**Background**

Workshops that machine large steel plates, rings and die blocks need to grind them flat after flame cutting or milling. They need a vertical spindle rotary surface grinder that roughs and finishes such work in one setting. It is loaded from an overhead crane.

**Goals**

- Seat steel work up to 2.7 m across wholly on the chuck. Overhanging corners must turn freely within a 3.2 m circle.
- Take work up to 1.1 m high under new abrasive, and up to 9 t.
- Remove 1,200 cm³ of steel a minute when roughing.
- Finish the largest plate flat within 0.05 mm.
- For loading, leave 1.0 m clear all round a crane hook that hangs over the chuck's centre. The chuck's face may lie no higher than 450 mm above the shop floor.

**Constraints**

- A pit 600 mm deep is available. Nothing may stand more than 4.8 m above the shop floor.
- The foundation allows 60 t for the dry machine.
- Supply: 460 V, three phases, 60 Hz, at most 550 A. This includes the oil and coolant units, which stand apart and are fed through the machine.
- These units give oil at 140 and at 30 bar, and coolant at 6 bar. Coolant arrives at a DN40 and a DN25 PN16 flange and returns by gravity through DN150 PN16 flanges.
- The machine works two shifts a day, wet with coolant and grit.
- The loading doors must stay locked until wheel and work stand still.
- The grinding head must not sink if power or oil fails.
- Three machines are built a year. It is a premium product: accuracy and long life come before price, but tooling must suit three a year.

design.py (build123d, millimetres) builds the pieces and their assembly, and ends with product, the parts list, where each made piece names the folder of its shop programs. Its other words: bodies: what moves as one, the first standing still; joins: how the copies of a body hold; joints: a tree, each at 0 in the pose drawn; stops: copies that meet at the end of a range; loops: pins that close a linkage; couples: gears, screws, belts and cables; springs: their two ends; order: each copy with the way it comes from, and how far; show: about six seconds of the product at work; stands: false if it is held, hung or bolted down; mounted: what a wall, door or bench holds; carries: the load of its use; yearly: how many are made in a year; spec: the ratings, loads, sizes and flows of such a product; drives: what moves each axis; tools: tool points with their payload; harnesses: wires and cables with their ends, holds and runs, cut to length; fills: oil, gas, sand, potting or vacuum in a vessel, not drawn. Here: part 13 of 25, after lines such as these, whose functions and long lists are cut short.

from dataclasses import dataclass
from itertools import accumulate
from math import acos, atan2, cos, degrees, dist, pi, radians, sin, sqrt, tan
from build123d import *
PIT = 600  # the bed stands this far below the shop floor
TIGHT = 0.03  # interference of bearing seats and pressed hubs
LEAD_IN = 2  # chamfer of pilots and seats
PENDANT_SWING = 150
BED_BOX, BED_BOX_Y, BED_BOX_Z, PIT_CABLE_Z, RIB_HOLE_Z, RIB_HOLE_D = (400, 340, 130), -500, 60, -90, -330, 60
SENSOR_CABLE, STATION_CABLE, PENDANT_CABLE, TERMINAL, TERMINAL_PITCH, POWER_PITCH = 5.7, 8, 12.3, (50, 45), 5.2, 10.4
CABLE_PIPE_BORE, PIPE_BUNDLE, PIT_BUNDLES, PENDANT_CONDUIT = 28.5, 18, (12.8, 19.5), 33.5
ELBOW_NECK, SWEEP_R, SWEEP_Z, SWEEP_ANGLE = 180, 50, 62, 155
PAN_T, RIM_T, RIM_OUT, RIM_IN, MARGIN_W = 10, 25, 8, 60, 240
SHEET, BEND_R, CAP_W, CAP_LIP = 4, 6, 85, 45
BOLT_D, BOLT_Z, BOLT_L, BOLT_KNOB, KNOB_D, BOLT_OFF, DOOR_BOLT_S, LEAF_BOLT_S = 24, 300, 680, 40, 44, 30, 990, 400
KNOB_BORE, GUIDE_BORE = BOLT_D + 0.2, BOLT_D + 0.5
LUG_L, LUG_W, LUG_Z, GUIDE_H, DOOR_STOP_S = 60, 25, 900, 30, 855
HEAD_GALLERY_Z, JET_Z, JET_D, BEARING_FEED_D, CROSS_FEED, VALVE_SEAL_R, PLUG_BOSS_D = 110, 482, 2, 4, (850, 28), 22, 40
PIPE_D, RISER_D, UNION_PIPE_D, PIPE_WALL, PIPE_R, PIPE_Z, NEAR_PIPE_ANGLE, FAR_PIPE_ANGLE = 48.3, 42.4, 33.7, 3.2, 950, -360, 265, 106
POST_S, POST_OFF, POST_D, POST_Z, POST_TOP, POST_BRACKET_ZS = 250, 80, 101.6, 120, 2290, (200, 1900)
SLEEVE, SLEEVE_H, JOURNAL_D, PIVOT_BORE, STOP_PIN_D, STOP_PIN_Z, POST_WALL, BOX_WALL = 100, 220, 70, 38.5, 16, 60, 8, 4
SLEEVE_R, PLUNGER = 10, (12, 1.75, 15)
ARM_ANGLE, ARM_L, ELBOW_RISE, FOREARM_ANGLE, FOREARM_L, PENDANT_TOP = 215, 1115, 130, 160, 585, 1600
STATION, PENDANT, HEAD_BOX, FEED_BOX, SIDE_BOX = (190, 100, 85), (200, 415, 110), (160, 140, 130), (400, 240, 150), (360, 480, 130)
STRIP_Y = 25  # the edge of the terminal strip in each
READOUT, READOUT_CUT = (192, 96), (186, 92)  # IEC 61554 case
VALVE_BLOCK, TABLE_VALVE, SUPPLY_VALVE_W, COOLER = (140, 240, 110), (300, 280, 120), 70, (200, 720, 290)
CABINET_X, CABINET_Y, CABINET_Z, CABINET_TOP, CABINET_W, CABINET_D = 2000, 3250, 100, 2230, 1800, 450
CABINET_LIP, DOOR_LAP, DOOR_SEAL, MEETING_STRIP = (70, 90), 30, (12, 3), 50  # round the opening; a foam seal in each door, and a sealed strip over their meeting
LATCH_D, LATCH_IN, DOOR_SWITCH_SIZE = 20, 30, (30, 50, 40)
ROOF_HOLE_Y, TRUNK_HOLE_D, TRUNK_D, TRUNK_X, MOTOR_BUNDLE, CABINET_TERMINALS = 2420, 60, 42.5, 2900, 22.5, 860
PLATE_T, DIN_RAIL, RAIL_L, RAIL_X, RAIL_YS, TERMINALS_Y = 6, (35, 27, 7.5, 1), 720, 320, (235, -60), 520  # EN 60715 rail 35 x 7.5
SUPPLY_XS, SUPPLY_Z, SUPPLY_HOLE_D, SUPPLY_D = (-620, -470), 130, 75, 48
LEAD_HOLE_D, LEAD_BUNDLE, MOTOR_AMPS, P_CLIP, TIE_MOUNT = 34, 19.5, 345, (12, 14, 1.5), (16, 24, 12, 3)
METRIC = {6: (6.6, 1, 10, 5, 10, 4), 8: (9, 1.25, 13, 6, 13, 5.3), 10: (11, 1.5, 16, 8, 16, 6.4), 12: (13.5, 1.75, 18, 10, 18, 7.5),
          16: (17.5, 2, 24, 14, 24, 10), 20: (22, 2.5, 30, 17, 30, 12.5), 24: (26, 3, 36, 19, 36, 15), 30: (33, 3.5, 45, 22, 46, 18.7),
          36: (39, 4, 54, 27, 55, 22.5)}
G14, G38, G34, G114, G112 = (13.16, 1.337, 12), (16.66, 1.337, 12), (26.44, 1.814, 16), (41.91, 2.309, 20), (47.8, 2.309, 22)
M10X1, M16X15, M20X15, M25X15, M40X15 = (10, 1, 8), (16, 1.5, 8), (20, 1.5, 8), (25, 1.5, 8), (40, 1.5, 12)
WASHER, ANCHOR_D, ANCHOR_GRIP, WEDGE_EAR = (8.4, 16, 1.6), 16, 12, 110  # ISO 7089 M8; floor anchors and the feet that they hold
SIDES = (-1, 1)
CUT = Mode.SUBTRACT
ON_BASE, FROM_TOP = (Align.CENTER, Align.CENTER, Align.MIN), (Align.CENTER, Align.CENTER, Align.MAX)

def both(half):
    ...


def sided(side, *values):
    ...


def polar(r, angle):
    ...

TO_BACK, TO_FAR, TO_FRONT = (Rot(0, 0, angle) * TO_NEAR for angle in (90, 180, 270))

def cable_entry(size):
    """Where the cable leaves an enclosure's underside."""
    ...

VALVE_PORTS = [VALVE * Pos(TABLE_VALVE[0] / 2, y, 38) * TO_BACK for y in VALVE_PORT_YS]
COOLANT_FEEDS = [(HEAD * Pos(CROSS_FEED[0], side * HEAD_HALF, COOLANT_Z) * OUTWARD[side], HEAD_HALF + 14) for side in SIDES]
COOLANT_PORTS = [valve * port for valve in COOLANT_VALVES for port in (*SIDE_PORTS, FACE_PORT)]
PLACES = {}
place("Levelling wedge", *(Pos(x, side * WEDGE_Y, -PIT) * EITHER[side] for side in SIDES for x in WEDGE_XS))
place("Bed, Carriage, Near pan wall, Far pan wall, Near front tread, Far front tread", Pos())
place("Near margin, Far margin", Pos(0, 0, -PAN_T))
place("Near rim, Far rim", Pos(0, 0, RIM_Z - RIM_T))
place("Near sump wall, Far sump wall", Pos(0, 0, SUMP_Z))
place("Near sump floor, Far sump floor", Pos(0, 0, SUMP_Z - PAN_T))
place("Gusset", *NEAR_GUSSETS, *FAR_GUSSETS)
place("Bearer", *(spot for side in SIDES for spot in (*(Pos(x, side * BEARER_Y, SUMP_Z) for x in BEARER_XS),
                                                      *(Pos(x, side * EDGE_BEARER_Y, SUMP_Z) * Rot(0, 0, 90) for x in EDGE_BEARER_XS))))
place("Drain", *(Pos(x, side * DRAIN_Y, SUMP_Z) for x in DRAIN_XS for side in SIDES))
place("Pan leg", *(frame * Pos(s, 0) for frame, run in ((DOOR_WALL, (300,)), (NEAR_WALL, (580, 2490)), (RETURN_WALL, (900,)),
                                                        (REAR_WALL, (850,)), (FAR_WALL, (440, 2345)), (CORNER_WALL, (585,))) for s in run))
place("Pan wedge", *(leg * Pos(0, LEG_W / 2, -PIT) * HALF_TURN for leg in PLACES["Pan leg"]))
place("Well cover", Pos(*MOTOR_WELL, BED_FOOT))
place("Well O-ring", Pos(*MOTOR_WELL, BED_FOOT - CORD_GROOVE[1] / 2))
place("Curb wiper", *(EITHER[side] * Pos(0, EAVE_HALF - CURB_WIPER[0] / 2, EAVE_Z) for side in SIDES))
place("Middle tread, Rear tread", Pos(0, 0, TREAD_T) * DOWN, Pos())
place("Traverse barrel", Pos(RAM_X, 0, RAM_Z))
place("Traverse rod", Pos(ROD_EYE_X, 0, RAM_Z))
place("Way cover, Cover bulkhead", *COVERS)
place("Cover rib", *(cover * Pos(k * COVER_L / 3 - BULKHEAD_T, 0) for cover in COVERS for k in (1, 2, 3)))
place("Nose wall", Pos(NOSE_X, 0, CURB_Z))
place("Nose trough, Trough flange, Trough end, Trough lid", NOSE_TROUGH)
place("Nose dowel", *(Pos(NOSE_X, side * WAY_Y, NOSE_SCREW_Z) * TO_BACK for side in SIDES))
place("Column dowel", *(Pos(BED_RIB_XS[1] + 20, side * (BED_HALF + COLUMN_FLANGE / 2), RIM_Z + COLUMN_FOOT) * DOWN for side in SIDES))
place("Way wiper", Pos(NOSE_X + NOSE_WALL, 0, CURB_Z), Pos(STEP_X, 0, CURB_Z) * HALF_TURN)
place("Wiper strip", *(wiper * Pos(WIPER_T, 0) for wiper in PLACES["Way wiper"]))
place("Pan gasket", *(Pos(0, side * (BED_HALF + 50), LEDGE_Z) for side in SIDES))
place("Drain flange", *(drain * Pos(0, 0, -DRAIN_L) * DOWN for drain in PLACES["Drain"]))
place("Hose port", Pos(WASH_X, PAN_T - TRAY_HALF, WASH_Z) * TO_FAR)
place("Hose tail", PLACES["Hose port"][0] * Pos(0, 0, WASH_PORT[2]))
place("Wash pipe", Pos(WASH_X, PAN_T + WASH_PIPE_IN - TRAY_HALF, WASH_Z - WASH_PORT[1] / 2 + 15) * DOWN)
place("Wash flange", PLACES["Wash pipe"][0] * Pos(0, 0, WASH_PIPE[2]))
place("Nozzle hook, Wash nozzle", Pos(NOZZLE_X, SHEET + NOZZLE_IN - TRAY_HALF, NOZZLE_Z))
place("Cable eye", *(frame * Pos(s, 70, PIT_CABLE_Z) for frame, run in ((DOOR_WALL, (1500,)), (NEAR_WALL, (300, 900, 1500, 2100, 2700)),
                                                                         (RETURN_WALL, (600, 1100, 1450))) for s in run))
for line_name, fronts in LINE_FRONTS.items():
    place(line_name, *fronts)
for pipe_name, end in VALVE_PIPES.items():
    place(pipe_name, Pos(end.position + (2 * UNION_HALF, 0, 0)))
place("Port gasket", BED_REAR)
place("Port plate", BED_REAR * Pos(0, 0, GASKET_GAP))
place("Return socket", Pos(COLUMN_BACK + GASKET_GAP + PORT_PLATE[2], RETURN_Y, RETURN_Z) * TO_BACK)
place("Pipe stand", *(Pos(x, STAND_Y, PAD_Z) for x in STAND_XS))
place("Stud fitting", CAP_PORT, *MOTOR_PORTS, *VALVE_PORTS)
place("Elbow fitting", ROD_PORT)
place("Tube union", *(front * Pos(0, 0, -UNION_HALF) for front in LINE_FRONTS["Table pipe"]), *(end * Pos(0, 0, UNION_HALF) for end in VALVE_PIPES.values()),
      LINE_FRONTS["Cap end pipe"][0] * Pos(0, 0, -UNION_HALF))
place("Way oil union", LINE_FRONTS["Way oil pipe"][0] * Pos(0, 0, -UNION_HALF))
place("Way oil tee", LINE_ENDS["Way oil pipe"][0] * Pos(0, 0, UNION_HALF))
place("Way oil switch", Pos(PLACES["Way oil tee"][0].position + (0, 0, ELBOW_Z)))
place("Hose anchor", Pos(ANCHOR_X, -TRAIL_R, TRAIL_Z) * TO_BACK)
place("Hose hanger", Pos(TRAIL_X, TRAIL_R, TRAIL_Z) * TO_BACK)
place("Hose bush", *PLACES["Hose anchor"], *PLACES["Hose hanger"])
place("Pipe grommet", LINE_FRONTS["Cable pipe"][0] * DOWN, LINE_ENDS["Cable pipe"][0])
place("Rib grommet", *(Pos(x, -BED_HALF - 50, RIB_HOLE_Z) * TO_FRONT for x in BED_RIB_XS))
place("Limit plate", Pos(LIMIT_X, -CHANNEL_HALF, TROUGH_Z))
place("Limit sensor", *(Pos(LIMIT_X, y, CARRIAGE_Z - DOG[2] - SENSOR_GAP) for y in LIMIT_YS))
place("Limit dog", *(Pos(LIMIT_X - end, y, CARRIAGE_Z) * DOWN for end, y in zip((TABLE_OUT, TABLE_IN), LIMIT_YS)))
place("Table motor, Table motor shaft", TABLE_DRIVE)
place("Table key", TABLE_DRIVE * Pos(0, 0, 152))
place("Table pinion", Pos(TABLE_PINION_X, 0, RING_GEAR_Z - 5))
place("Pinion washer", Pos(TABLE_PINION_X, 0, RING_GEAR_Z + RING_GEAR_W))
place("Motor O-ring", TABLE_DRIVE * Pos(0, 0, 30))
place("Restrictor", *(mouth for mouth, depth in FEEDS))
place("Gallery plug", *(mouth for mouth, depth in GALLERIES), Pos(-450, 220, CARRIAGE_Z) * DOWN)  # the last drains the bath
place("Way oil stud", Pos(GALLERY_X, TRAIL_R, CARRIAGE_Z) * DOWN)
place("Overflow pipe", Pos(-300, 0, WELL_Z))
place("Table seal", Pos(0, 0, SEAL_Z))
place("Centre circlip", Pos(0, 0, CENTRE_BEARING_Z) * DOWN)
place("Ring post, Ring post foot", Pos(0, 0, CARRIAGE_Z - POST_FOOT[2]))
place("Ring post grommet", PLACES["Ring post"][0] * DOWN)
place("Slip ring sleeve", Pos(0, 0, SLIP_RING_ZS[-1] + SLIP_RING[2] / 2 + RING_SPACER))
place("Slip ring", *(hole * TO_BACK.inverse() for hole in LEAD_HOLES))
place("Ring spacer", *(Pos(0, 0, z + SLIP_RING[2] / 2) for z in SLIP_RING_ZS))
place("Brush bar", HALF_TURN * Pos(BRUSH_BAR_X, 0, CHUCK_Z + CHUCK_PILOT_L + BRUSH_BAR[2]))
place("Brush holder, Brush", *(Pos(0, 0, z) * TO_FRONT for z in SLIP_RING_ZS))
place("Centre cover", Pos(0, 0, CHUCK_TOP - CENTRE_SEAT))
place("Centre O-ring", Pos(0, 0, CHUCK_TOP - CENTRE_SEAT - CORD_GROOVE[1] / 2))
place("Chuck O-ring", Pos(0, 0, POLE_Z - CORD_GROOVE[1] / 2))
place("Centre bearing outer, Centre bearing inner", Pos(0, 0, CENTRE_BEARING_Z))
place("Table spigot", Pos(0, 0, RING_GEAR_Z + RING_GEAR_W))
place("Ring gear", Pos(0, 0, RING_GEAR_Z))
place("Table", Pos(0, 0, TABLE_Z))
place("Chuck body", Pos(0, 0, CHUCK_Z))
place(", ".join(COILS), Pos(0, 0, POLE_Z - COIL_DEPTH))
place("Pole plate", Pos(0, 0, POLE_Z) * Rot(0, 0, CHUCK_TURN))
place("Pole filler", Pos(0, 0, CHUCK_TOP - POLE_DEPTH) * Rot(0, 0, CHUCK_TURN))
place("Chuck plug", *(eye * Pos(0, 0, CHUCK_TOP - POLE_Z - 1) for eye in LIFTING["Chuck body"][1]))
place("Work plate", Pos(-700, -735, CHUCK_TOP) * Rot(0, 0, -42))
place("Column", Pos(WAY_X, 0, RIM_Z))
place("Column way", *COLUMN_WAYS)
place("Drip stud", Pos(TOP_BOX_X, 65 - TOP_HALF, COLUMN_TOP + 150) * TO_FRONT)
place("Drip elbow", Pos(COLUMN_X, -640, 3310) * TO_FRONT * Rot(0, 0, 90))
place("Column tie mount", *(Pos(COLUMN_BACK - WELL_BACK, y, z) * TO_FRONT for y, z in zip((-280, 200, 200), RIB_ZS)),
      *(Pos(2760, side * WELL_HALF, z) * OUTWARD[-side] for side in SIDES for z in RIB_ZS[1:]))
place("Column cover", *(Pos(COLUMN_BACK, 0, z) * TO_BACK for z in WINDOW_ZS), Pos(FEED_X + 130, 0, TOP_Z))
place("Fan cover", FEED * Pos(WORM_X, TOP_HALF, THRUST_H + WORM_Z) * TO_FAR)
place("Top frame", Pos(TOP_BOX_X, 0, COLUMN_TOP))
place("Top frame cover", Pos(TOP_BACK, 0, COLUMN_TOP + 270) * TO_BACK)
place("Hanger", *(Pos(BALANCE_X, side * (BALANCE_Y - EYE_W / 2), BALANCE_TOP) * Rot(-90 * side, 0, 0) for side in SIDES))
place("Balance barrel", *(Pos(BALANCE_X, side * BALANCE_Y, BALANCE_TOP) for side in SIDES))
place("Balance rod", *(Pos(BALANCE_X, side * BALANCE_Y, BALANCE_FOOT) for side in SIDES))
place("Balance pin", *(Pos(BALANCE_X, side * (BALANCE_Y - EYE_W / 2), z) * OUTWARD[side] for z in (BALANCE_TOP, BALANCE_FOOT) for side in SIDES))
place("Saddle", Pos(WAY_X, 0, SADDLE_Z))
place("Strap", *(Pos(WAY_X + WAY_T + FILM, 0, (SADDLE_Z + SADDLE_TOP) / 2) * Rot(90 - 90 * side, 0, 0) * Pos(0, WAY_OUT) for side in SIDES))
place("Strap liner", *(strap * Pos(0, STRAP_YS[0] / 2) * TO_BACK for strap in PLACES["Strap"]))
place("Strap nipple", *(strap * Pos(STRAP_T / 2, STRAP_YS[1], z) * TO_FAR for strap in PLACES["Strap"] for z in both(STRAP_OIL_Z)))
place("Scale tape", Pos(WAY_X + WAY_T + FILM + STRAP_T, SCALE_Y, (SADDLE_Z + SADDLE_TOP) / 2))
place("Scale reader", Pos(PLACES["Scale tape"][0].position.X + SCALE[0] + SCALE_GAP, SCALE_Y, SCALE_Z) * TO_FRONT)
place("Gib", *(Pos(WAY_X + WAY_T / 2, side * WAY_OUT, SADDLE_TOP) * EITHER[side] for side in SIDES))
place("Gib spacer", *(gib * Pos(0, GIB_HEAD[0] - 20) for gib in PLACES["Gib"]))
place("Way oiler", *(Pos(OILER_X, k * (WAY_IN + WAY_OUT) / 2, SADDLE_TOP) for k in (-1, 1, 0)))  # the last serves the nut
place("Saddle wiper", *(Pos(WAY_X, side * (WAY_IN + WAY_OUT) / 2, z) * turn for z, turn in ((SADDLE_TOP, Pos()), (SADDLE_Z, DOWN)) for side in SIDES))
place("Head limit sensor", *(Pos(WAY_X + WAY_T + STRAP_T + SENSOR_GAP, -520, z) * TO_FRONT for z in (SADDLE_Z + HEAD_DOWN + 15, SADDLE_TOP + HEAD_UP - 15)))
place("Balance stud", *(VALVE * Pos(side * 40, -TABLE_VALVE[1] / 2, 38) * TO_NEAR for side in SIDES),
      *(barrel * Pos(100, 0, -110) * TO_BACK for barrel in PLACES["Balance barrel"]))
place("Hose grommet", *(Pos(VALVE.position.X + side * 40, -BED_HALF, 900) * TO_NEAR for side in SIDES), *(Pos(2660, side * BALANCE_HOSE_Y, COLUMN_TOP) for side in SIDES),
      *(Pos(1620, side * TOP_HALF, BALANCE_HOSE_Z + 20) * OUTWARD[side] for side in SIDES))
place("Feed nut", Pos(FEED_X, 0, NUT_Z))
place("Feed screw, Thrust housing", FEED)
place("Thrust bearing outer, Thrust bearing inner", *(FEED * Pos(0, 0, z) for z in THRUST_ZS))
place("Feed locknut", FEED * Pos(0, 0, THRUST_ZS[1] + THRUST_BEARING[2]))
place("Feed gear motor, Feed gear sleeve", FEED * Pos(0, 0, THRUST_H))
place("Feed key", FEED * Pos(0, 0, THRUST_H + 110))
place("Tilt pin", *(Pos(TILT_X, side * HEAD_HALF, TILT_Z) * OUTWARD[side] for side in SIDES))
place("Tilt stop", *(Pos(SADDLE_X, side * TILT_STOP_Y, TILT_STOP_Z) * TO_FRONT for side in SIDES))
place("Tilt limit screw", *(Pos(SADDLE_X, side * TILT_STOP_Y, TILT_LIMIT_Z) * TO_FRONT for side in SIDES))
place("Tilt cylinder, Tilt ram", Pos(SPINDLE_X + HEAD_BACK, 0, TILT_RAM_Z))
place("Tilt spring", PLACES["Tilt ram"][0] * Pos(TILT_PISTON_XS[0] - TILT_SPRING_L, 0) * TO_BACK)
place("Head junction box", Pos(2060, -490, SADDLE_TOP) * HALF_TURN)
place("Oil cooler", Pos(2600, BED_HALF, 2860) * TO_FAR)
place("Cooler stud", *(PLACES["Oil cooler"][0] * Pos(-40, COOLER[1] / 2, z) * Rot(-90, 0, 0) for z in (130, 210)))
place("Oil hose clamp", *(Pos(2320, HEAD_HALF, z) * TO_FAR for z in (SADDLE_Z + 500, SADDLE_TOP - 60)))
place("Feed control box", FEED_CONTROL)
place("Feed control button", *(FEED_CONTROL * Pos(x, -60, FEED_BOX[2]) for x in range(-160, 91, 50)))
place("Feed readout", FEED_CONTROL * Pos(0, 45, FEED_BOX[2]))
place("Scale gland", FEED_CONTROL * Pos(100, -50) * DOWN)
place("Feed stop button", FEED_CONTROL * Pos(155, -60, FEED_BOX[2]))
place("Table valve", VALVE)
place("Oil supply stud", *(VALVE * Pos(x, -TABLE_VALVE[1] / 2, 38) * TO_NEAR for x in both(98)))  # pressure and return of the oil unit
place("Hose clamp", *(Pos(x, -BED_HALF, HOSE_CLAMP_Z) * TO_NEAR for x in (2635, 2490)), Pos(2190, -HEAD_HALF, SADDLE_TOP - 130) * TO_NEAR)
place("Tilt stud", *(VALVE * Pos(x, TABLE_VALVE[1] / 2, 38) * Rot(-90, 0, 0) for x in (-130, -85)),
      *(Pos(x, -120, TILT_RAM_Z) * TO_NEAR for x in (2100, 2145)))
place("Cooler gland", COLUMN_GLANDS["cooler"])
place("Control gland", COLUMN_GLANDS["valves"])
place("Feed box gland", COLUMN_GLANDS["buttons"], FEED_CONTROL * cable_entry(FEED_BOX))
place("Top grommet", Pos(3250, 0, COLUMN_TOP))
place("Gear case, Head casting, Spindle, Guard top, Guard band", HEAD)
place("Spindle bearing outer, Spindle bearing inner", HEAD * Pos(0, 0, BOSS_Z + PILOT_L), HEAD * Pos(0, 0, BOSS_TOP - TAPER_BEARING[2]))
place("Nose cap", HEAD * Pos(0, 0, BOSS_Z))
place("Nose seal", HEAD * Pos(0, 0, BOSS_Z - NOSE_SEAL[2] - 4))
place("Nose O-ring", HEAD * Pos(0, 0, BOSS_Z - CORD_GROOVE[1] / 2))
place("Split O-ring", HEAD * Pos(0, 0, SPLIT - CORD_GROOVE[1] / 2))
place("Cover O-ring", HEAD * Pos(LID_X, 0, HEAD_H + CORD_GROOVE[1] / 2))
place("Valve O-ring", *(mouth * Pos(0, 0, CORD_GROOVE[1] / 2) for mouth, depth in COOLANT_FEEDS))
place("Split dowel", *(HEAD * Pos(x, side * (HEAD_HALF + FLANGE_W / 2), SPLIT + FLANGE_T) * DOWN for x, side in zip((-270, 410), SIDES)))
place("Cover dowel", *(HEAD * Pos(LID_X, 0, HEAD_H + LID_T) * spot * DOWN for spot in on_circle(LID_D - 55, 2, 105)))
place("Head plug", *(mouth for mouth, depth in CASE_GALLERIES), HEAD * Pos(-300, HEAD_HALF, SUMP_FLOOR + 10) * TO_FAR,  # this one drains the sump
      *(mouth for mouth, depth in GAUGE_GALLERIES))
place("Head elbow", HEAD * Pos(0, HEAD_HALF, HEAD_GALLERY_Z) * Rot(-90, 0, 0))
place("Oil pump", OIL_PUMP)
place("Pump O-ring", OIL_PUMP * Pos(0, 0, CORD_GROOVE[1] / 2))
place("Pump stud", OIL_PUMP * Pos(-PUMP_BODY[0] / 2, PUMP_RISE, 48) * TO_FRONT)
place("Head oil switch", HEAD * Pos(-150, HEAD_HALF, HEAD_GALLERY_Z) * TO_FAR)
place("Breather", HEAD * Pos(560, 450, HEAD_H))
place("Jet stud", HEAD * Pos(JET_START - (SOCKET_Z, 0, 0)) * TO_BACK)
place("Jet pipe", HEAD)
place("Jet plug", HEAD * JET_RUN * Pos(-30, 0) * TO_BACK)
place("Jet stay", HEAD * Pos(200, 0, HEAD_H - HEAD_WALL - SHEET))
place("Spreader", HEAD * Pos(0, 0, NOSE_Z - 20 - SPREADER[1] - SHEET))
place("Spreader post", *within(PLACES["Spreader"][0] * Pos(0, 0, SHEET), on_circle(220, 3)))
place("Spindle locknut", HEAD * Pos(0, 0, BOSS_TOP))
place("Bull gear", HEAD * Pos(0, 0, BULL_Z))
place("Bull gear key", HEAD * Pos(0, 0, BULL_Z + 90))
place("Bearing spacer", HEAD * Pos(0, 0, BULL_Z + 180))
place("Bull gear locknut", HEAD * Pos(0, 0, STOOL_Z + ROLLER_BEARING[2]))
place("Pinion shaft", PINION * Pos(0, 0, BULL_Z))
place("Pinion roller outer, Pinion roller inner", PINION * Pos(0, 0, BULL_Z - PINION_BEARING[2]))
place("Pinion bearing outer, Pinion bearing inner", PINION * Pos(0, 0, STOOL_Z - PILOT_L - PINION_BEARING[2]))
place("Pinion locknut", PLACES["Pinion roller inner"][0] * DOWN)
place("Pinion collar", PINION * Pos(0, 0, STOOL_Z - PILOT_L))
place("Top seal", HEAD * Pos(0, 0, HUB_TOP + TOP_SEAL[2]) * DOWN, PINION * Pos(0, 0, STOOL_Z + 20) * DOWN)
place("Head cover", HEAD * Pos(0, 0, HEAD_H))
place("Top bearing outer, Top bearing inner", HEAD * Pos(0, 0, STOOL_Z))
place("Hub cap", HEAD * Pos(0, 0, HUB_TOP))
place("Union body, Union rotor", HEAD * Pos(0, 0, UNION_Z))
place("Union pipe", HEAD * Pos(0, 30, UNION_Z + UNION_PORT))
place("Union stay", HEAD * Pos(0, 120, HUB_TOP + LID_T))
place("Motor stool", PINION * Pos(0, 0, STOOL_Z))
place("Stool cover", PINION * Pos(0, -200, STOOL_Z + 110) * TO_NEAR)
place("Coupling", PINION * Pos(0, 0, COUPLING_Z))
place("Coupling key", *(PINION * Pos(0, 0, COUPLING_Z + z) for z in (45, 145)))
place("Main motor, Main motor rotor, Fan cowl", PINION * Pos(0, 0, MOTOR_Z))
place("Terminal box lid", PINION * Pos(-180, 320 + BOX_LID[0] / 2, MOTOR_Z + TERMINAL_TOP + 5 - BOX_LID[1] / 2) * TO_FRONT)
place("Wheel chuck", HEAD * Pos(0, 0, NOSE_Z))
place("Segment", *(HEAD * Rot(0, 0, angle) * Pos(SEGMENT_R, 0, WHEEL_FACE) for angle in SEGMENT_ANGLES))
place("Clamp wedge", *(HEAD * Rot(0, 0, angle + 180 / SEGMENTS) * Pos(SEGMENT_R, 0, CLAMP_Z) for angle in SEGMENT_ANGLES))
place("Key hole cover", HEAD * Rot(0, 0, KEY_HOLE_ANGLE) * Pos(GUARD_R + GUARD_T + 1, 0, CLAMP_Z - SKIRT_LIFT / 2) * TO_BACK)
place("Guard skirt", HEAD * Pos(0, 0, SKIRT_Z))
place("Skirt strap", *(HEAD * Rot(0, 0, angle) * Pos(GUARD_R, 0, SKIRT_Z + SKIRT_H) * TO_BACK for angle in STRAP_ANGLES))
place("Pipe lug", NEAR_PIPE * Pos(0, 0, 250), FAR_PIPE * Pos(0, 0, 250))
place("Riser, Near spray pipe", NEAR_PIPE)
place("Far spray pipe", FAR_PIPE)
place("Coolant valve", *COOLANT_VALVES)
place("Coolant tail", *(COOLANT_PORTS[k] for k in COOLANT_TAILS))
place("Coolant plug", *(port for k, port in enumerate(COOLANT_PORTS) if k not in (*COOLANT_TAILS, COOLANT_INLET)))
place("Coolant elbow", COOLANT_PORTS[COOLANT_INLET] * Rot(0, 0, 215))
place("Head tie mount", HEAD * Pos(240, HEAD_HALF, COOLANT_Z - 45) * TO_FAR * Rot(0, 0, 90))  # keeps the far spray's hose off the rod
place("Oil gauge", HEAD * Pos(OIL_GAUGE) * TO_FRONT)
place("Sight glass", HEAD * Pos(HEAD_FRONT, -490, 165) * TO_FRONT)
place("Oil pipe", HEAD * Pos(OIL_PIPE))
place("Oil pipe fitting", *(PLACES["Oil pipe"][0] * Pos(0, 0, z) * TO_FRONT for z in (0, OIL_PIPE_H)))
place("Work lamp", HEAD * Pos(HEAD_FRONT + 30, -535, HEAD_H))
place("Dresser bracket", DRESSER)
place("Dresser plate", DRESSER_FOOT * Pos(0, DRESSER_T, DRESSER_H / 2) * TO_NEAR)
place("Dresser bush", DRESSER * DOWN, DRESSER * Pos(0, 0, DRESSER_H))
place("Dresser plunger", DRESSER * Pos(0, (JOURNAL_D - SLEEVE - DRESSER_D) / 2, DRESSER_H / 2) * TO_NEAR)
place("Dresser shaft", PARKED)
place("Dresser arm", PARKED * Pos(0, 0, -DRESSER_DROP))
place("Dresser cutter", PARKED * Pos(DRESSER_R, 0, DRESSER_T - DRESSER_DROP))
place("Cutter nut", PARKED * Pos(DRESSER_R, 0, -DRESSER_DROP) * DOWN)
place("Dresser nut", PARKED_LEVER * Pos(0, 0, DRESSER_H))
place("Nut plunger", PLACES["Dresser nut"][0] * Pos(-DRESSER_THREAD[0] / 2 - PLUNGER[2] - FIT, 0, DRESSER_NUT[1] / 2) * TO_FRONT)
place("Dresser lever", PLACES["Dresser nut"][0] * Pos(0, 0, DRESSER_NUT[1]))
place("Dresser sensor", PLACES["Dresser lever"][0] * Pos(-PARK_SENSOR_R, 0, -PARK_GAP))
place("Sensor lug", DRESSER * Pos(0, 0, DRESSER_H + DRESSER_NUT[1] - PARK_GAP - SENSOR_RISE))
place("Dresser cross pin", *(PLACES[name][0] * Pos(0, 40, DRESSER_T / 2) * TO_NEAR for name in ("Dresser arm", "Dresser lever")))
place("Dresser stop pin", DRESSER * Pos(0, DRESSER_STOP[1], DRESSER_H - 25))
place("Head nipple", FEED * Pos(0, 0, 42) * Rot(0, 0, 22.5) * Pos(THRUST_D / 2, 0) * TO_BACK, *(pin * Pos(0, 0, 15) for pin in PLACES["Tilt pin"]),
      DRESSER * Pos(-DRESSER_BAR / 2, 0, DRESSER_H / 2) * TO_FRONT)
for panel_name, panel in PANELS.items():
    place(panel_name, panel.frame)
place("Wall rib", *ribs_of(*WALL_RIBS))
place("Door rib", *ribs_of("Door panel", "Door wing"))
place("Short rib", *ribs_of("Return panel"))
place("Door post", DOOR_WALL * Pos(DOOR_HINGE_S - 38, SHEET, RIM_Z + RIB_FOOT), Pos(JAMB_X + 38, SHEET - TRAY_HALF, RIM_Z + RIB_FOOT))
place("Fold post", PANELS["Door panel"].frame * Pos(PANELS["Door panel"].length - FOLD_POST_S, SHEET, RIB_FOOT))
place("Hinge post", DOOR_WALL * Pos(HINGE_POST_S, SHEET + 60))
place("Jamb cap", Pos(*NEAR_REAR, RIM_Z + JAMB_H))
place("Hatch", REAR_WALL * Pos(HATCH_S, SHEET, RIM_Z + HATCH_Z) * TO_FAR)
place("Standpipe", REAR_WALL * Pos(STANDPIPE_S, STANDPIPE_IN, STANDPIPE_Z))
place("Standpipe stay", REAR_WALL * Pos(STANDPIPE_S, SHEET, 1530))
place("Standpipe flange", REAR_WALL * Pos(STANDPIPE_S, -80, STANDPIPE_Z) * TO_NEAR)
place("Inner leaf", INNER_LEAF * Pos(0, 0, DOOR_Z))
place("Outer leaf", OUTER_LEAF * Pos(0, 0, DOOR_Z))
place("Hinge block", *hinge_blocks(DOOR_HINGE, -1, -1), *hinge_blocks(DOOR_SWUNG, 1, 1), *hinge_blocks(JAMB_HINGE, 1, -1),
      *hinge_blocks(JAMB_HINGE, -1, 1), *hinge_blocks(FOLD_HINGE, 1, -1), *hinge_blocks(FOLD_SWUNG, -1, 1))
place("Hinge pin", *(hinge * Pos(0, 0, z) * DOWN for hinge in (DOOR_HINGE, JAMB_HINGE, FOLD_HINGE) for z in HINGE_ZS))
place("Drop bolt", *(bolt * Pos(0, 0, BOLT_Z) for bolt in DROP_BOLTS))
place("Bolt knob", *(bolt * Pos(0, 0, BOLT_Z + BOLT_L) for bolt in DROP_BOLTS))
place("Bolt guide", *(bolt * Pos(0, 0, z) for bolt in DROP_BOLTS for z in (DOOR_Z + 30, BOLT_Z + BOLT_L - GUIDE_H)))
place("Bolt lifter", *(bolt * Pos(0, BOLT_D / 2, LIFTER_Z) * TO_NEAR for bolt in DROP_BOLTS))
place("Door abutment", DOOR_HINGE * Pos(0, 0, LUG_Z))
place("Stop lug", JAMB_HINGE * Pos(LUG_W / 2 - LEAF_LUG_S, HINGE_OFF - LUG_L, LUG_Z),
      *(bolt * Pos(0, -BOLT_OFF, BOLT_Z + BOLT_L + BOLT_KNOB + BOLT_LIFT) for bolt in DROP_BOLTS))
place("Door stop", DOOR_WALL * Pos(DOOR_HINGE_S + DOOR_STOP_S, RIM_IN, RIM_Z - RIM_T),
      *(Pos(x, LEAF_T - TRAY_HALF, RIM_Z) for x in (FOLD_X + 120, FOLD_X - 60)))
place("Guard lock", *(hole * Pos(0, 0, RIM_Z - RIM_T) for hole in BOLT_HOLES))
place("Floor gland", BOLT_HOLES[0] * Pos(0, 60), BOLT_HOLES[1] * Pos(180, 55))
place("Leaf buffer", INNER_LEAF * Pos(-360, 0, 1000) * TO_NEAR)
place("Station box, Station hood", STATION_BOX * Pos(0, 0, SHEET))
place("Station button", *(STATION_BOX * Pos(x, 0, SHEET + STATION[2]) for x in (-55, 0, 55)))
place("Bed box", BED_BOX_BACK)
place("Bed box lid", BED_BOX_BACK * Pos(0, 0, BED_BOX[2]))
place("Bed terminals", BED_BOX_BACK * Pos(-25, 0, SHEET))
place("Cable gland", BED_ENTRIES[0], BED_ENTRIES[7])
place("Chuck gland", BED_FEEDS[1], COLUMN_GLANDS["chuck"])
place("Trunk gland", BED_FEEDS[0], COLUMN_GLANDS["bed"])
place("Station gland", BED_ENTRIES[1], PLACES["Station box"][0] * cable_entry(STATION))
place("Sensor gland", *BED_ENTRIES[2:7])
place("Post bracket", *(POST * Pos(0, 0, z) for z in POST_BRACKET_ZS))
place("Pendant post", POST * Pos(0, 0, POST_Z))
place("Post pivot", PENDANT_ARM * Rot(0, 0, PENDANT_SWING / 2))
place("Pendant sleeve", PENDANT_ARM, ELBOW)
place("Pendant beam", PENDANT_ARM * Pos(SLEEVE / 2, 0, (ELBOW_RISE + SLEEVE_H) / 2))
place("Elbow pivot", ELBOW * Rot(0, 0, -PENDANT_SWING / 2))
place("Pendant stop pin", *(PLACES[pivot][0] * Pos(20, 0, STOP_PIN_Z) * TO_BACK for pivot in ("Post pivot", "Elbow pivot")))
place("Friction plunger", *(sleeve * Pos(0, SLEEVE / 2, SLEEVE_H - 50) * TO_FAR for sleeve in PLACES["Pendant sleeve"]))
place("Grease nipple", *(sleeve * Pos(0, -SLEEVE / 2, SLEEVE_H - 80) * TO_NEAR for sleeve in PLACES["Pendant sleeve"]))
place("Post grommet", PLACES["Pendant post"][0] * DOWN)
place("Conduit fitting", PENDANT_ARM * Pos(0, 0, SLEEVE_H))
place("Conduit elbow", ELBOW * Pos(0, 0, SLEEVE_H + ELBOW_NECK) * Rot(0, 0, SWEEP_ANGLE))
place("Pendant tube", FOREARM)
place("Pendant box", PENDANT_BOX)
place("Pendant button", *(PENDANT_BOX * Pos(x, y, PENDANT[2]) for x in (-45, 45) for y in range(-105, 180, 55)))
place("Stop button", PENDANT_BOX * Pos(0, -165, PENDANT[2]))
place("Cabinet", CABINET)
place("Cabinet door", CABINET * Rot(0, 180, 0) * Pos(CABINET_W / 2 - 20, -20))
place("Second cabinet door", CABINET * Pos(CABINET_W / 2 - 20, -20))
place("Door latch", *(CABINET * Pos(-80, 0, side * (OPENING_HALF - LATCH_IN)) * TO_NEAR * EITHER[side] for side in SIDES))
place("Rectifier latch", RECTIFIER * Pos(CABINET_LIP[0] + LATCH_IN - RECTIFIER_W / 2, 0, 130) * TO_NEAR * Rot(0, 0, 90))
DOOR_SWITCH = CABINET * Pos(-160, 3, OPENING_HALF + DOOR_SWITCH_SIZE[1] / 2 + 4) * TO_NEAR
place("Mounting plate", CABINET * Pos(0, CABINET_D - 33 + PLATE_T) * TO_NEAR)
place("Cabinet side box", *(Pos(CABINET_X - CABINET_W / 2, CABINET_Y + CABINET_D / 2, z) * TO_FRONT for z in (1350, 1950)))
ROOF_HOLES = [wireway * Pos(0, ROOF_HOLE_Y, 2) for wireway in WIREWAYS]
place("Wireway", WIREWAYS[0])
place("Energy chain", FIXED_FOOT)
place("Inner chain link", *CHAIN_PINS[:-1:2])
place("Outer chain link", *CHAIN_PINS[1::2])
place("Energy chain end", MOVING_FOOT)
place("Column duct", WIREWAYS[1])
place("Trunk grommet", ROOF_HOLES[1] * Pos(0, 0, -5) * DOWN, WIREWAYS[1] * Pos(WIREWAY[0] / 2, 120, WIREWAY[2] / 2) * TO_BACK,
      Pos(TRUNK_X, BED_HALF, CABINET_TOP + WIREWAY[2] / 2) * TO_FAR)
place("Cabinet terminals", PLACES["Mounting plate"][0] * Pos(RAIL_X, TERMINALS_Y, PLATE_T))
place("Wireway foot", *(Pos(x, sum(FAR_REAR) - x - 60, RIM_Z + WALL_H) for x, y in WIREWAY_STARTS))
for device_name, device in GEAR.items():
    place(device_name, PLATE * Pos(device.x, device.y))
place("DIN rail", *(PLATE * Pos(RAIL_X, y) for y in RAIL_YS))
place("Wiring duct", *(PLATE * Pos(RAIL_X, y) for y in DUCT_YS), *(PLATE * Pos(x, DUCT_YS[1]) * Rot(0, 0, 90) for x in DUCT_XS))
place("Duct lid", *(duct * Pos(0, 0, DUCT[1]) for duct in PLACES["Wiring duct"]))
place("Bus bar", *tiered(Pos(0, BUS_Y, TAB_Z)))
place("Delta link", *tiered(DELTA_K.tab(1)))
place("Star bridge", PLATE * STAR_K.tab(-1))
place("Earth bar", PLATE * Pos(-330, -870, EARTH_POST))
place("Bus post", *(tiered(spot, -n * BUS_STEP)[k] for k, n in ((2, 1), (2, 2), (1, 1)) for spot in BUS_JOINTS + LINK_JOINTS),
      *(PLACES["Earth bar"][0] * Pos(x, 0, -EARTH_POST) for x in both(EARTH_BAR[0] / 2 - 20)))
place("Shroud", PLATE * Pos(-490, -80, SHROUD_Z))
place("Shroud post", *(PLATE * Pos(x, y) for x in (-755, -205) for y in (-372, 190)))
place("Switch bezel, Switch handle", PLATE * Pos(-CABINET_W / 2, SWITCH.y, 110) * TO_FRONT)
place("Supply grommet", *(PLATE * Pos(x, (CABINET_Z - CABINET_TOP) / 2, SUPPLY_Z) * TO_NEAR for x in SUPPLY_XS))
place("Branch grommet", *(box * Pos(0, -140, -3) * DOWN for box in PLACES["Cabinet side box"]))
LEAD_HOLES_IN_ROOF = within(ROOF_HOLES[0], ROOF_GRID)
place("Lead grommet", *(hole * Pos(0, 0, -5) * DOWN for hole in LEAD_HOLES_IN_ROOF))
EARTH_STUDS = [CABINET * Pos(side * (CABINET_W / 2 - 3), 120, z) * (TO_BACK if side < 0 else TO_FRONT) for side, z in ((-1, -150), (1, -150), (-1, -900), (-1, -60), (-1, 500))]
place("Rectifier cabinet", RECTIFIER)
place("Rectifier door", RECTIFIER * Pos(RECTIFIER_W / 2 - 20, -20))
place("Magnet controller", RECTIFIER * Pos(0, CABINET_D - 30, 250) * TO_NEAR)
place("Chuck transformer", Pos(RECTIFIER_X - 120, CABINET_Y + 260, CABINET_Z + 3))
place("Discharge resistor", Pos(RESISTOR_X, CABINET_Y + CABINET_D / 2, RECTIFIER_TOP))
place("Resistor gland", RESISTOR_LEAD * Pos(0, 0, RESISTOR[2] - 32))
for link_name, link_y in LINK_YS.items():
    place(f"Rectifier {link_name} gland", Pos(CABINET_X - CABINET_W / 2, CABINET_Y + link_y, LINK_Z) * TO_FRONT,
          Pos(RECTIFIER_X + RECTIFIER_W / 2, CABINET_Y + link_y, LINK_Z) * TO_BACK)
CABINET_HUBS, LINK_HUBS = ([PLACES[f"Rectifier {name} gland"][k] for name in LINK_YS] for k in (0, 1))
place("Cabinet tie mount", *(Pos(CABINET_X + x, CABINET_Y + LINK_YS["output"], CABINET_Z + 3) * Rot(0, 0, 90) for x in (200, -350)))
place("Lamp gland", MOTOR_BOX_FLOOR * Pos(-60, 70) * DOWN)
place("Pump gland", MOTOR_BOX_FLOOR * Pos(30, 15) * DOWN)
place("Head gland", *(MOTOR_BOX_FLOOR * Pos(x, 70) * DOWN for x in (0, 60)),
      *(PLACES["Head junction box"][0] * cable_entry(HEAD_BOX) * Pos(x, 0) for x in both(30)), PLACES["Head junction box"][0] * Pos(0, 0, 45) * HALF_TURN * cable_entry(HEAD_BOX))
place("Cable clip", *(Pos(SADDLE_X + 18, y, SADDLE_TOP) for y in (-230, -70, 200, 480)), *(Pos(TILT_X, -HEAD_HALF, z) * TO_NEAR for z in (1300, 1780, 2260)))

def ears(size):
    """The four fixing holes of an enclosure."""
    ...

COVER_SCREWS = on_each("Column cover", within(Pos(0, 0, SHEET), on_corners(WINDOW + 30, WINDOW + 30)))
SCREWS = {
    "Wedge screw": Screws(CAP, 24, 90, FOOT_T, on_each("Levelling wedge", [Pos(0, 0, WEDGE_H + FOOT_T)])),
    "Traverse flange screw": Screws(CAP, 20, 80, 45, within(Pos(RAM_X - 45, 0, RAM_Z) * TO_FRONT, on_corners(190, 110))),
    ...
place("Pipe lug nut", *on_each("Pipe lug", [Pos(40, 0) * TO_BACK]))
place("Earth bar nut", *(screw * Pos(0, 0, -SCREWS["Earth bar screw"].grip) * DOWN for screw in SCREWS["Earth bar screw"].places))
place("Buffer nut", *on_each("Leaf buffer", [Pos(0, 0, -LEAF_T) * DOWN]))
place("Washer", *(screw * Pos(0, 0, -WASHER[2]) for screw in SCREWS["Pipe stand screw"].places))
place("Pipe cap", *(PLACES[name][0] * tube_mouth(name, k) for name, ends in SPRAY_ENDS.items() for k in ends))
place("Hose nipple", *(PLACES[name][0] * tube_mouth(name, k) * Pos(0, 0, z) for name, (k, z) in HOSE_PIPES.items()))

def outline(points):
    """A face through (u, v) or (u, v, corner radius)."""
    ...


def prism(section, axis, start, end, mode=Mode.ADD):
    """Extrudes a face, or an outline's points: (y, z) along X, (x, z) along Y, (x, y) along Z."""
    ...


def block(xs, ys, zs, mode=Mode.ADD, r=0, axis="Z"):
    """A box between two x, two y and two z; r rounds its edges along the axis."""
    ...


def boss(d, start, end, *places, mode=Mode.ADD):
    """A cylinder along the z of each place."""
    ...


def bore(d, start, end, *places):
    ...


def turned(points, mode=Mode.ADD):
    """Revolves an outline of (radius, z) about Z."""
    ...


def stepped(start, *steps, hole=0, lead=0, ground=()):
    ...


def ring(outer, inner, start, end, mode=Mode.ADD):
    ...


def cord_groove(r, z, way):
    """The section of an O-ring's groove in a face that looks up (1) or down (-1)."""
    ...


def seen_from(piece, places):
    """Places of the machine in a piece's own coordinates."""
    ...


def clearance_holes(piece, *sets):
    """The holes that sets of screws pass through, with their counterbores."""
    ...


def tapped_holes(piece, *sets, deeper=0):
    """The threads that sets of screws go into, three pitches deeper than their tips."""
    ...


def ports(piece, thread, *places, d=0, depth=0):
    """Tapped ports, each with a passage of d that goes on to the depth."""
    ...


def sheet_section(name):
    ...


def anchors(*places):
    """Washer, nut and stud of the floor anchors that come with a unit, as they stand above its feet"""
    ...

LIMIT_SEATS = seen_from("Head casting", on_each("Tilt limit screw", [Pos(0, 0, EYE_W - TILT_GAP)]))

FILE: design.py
def make_bolt_knob():
    """Plug-welded on the bolt's top."""
    with BuildPart() as knob:
        turned([(KNOB_BORE / 2, 0), (KNOB_D / 2, 0), (KNOB_D / 2, BOLT_KNOB, 8), (KNOB_BORE / 2, BOLT_KNOB)])
    return knob.part


def make_bolt_guide():
    with BuildPart() as guide:
        prism([(-25, -BOLT_OFF), (25, -BOLT_OFF), (25, 22, 15), (-25, 22, 15)], "Z", 0, GUIDE_H)
        bore(GUIDE_BORE, 0, GUIDE_H)
    return guide.part


# ---------------------------------------------------------------- Pendant and controls

def make_post_bracket():
    with BuildPart() as bracket:
        prism([(-70, POST_OFF), (-70, -64, 60), (70, -64, 60), (70, POST_OFF)], "Z", *both(20))
        bore(POST_D + 0.4, *both(20))
        tapped_holes("Post bracket", "Post screw", deeper=PAN_T - SHEET)
    return bracket.part


def make_pendant_post():
    with BuildPart() as post:
        ring(POST_D, POST_D - 2 * POST_WALL, 0, POST_TOP - POST_Z)
    return post.part


STOP_PIN_HOLE = Pos(JOURNAL_D / 2, 0, STOP_PIN_Z) * TO_BACK
TUBE_SOCKET = seen_from("Elbow pivot", PLACES["Pendant tube"])[0] * Pos(55, 0) * TO_BACK
SOCKET_BORES = ((PIPE_D + 0.2, 30), (36, 55))


def pivot_holes(piece, fitting):
    bore(STOP_PIN_D - TIGHT, -JOURNAL_D / 2, 0, STOP_PIN_HOLE)
    ports(piece, M40X15, fitting)


def make_post_pivot():
    with BuildPart() as pivot:
        stepped(-80, (POST_D - 2 * POST_WALL - 0.6, -20), (120, 0), (JOURNAL_D - 0.1, SLEEVE_H), hole=PIVOT_BORE, lead=LEAD_IN)
        pivot_holes("Post pivot", PLACES["Conduit fitting"][0])
    return pivot.part


def make_elbow_pivot():
    with BuildPart() as pivot:
        stepped(0, (JOURNAL_D - 0.1, SLEEVE_H), (110, SLEEVE_H + 100), (60, SLEEVE_H + ELBOW_NECK), hole=PIVOT_BORE, lead=LEAD_IN)
        pivot_holes("Elbow pivot", PLACES["Conduit elbow"][0])
        for d, depth in SOCKET_BORES:
            bore(d, -depth, 0, TUBE_SOCKET)
    return pivot.part


STOP_SLOT_ZS = STOP_PIN_Z - STOP_PIN_D / 2 - 1, STOP_PIN_Z + STOP_PIN_D / 2 + 1


def stop_slot():
    apex = -STOP_PIN_D / 2 / sin(radians(PENDANT_SWING / 2))
    x, y = polar(SLEEVE, PENDANT_SWING / 2)
    return [(apex, 0), (apex + x, -y), (SLEEVE, -y), (SLEEVE, y), (apex + x, y)]


def make_pendant_sleeve():
    """The pivot's pin runs in its slot: this keeps it on and ends its swing."""
    with BuildPart() as sleeve:
        block(both(SLEEVE / 2), both(SLEEVE / 2), (0, SLEEVE_H), r=SLEEVE_R)
        bore(JOURNAL_D, 0, SLEEVE_H)
        prism(stop_slot(), "Z", *STOP_SLOT_ZS, CUT)
        ports("Pendant sleeve", PLUNGER, PLACES["Friction plunger"][0])
        bore(M10X1[0], -20, 0, seen_from("Pendant sleeve", PLACES["Grease nipple"])[0])
    return sleeve.part


def make_pendant_beam():
    with BuildPart() as beam:
        block((0, ARM_L - SLEEVE), both(40), both(40), r=2 * BOX_WALL, axis="X")
        block((0, ARM_L - SLEEVE), both(40 - BOX_WALL), both(40 - BOX_WALL), CUT, r=BOX_WALL, axis="X")
    return beam.part


def fixing_plate(size):
    """The back of an enclosure or valve, with its four ears."""
    block(both(size[0] / 2), both(size[1] / 2 + 26), (0, SHEET), r=6)
    bore(METRIC[8][0], -SHEET, 0, *ears(size))


def shell(size):
    """A sheet box along z, with the rim of its lid, and a terminal strip on its back."""
    width, height, depth = size
    block(both(width / 2 - 2), both(height / 2 - 2), (0, depth), r=8)
    block(both(width / 2), both(height / 2), (depth - 18, depth), r=10)
    block(both(width / 2 - 4), both(height / 2 - 4), (SHEET, depth - 2), CUT, r=6)
    block(both(width / 2 - 25), (STRIP_Y, STRIP_Y + 15), (SHEET, 30))


def button_holes(piece, *buttons):
    bore(30.5, -2, 0, *(place for name in buttons for place in seen_from(piece, PLACES[name])))


def hubs(thread, *places):
    """Tapped bosses inside an enclosure's wall."""
    boss(thread[0] + 12, -thread[2], 0, *places)
    bore(thread[0], -thread[2], 0, *places)


BED_HUBS = [(size, seen_from("Bed box", places)) for size, places in (
    (M25X15, PLACES["Trunk gland"][:1]), (M20X15, PLACES["Cable gland"] + PLACES["Chuck gland"][:1] + PLACES["Station gland"][:1]),
    (M16X15, PLACES["Sensor gland"]))]


def make_bed_box():
    width, height, depth = BED_BOX
    with BuildPart() as box:
        fixing_plate(BED_BOX)
        block(both(width / 2), both(height / 2), (0, depth), r=8)
        block(both(width / 2 - 2), both(height / 2 - 2), (SHEET, depth), CUT, r=6)
        boss(22, -30, -2, *seen_from("Bed box", SCREWS["Bed lid screw"].places))
        tapped_holes("Bed box", "Bed lid screw")
        for gland, places in BED_HUBS:
            hubs(gland, *places)
    return box.part


def make_bed_box_lid():
    with BuildPart() as lid:
        block(both(BED_BOX[0] / 2), both(BED_BOX[1] / 2), (0, 2), r=8)
        clearance_holes("Bed box lid", "Bed lid screw")
    return lid.part


def make_terminals(length, *screws):
    """Feed-through terminals on a DIN rail along x; the wires enter from both y."""
    height, depth = TERMINAL
    with BuildPart() as terminals:
        block(both(length / 2 + 15), both(17.5), (0, 7.5))
        prism([(-height / 2, 7.5), (height / 2, 7.5), (height / 2, depth - 10), (14, depth), (-14, depth), (-height / 2, depth - 10)], "X", *both(length / 2))
        for y in both(9):
            block(both(length / 2 - 3), (y - 2, y + 2), (depth - 8, depth), CUT)
        clearance_holes("Cabinet terminals", *screws)
    return terminals.part


def make_grommet(outer, inner):
    with BuildPart() as grommet:
        stepped(-20, (outer + 0.6, 0), (outer + 10, 6), hole=inner)
    return grommet.part


def make_station_box():
    with BuildPart() as box:
        fixing_plate(STATION)
        shell(STATION)
        button_holes("Station box", "Station button")
        hubs(M20X15, cable_entry(STATION))
    return box.part


FEED_HUBS = [(M20X15, cable_entry(FEED_BOX)), (M16X15, *seen_from("Feed control box", PLACES["Scale gland"]))]


def make_feed_control_box():
    with BuildPart() as box:
        fixing_plate(FEED_BOX)
        shell(FEED_BOX)
        button_holes("Feed control box", "Feed control button", "Feed stop button")
        with Locations(*seen_from("Feed control box", PLACES["Feed readout"])):
            Box(*READOUT_CUT, 2, align=FROM_TOP, mode=CUT)
        for size, mouth in FEED_HUBS:
            hubs(size, mouth)
    return box.part


def make_feed_readout():
    """Shows the wheel's height and load; size and spark-out are keyed in, and the knob sets the feed"""
    with BuildPart() as readout:
        block(*(both(side / 2) for side in READOUT), (0, 8), r=4)
        Box(*READOUT_CUT, 60, align=FROM_TOP)
        block((-82, 38), (-5, 36), (7, 8), CUT, r=2)
        with Locations((-22, -26, 8)), GridLocations(24, 0, 5, 1):
            Box(18, 16, 2, align=ON_BASE)
        boss(30, 8, 26, Pos(66, 0))
    return readout.part


def make_head_junction_box():
    with BuildPart() as box:
        fixing_plate(HEAD_BOX)
        shell(HEAD_BOX)
        hubs(M16X15, *seen_from("Head junction box", PLACES["Head gland"][2:]))
    return box.part


def make_cabinet_side_box():
    """Fed through its back; the socket underneath is for the cable of a unit that stands apart."""
    with BuildPart() as box:
        fixing_plate(SIDE_BOX)
        shell(SIDE_BOX)
        boss(70, 0, 30, cable_entry(SIDE_BOX))
        bore(CABLE_PIPE_BORE + 1, -10, 0, seen_from("Cabinet side box", PLACES["Branch grommet"])[0])
    return box.part


def make_station_hood():
    """Keeps drips off the buttons."""
    with BuildPart() as hood:
        prism(sheet_section("Station hood"), "X", *both(112))
        clearance_holes("Station hood", "Station screw")
    return hood.part


def make_pendant_box():
    hub = Pos(0, PENDANT[1] / 2, PENDANT[2] / 2) * Rot(-90, 0, 0)
    with BuildPart() as box:
        shell(PENDANT)
        boss(66, -3, 40, hub)
        bore(PIPE_D, 10, 40, hub)
        bore(40, -5, 10, hub)
        button_holes("Pendant box", "Pendant button", "Stop button")
    return box.part


def make_button():
    with BuildPart() as button:
        stepped(-45, (30.5, 0), (38, 12), (26, 24))
    return button.part


def make_stop_button():
    with BuildPart() as button:
        turned([(0, -45), (15.25, -45), (15.25, 0), (19, 0), (19, 12), (12, 12), (12, 24), (28, 24), (28, 40, 12), (0, 40)])
    return button.part


def make_coolant_valve():
    """A manifold with two regulating valves, two ports in each side, one in its face and one in its back."""
    width, height, depth = VALVE_BLOCK
    feed, = seen_from("Coolant valve", [COOLANT_FEEDS[0][0]])
    with BuildPart() as valve:
        fixing_plate(VALVE_BLOCK)
        block(both(width / 2), both(height / 2), (0, depth), r=12)
        for y in both(60):
            boss(60, *both(width / 2 + 20), Pos(0, y, depth / 2) * TO_BACK)
            boss(50, depth, depth + 45, Pos(0, y))
        ports("Coolant valve", G114, *COOLANT_PORTS[:4], d=34, depth=width)
        ports("Coolant valve", G114, COOLANT_PORTS[4], d=34, depth=depth / 2 + 17)
        bore(CROSS_FEED[1], 0, feed.position.X, Pos(0, 0, depth / 2) * TO_BACK)
        bore(30, *both(60), feed * Pos(0, 0, depth / 2) * TO_FAR)
        bore(CROSS_FEED[1], 0, depth / 2, feed)
        revolve(feed * (Plane.XZ * outline(cord_groove(VALVE_SEAL_R, 0, -1))), Axis(feed), mode=CUT)
    return valve.part


SMALL_VALVE_PORTS = PLACES["Tilt stud"][:2] + PLACES["Balance stud"][:2]


def make_table_valve():
    """Manifold with the valves for traverse, table, tilt and counterbalance; its flow control sets the table to 2 to 8 rpm."""
    width, height, depth = TABLE_VALVE
    with BuildPart() as valve:
        fixing_plate(TABLE_VALVE)
        block(both(width / 2), both(height / 2), (0, depth - 50), r=6)
        for y in range(-105, 106, 70):
            block(both(40), (y - 24, y + 24), (depth - 50, depth))
            boss(44, *both(110), Pos(0, y, depth - 24) * TO_BACK)
        # Ahead of them, two valves with spool switches block the supply and dump what follows; one passes 8 litres a minute, for creeping
        block((-width / 2 - SUPPLY_VALVE_W, -width / 2), both(height / 2 - 20), (10, depth - 50))
        for y in both(60):
            boss(44, depth - 50, depth, Pos(-(width + SUPPLY_VALVE_W) / 2, y))
            boss(20, 0, 30, Pos(-width / 2 - SUPPLY_VALVE_W, y, 40) * Rot(0, -90, 0))
        ports("Table valve", G34, *VALVE_PORTS, *PLACES["Oil supply stud"])
        ports("Table valve", G14, *SMALL_VALVE_PORTS)
    return valve.part


def make_oil_cooler():
    width, height, depth = COOLER
    with BuildPart() as cooler:
        fixing_plate(COOLER)
        block(both(width / 2), both(height / 2), (0, depth))
        with Locations((width / 2, 0, depth / 2)):
            with GridLocations(0, 36, 1, 18):
                Box(40, 20, depth - 40, mode=CUT)
        ports("Oil cooler", G34, *PLACES["Cooler stud"])
    return cooler.part


def hinge_levels(top):
    return both(round((top - CABINET_Z) / 3, -2))


def weld_nuts(piece, *sets):
    """Blind nuts behind an enclosure's floor."""
    for screws in (SCREWS[name] for name in sets):
        boss(2 * screws.d + 2, -screws.length - screws.d, -screws.grip, *seen_from(piece, screws.places))


def cabinet_body(width, top, hinged):
    """An enclosure on two floor stands, about the middle of its front, with hinges and a door stop at the hinged sides."""
    half_w, half_h = width / 2, (top - CABINET_Z) / 2
    block(both(half_w), (0, CABINET_D), both(half_h))
    block(both(half_w - 3), (3, CABINET_D - 3), both(half_h - 3), CUT)
    block(both(half_w - CABINET_LIP[0]), (0, 3), both(half_h - CABINET_LIP[1]), CUT)
    stand = (-half_h - CABINET_Z - PIT, -half_h)
    for side in SIDES:
        block(sided(side, half_w - 80, half_w), (0, CABINET_D), stand)
        block(sided(side, half_w - 80, half_w - 5), (5, CABINET_D - 5), (stand[0] + ANCHOR_GRIP, stand[1]), CUT)
    for side in hinged:
        block(sided(side, half_w - 15, half_w), (-70, 0), both(20))
        for z in hinge_levels(top):
            boss(10, *both(60), Pos(side * (half_w - 20), -20, z))
            for zs in ((z - 60, z - 40), (z + 40, z + 60)):
                block(sided(side, half_w - 32, half_w - 8), (-32, 0), zs)
    anchors(*((x, y, stand[0] + ANCHOR_GRIP) for x in both(half_w - 45) for y in (60, CABINET_D - 60)))


CABINET_THREADS, RECTIFIER_THREADS = ("Mounting plate screw", "Side box screw", "Cabinet tie screw"), ("Magnet controller screw", "Transformer screw")


def make_cabinet():
    with BuildPart() as cabinet:
        cabinet_body(CABINET_W, CABINET_TOP, SIDES)
        boss(25, -30, -PLATE_T, *seen_from("Cabinet", SCREWS["Mounting plate screw"].places))
        boss(20, -16, -SHEET, *seen_from("Cabinet", SCREWS["Side box screw"].places))
        weld_nuts("Cabinet", "Cabinet tie screw")
        tapped_holes("Cabinet", *CABINET_THREADS)
        for d, mouths in ((TRUNK_HOLE_D, ROOF_HOLES[1:]), (LEAD_HOLE_D, LEAD_HOLES_IN_ROOF), (SUPPLY_HOLE_D, PLACES["Supply grommet"]),
                          (CABLE_PIPE_BORE, PLACES["Branch grommet"])):
            bore(d, -10, 0, *seen_from("Cabinet", mouths))
        hubs(M25X15, *seen_from("Cabinet", PLACES["Switch bezel"]))
        hubs(M20X15, *seen_from("Cabinet", CABINET_HUBS))
        boss(8, 0, 20, *seen_from("Cabinet", EARTH_STUDS))
        with Locations(*seen_from("Cabinet", [DOOR_SWITCH])):  # the door's rim presses its plunger
            Box(*DOOR_SWITCH_SIZE, align=FROM_TOP)
        clearance_holes("Cabinet", "Wireway screw")
    return cabinet.part
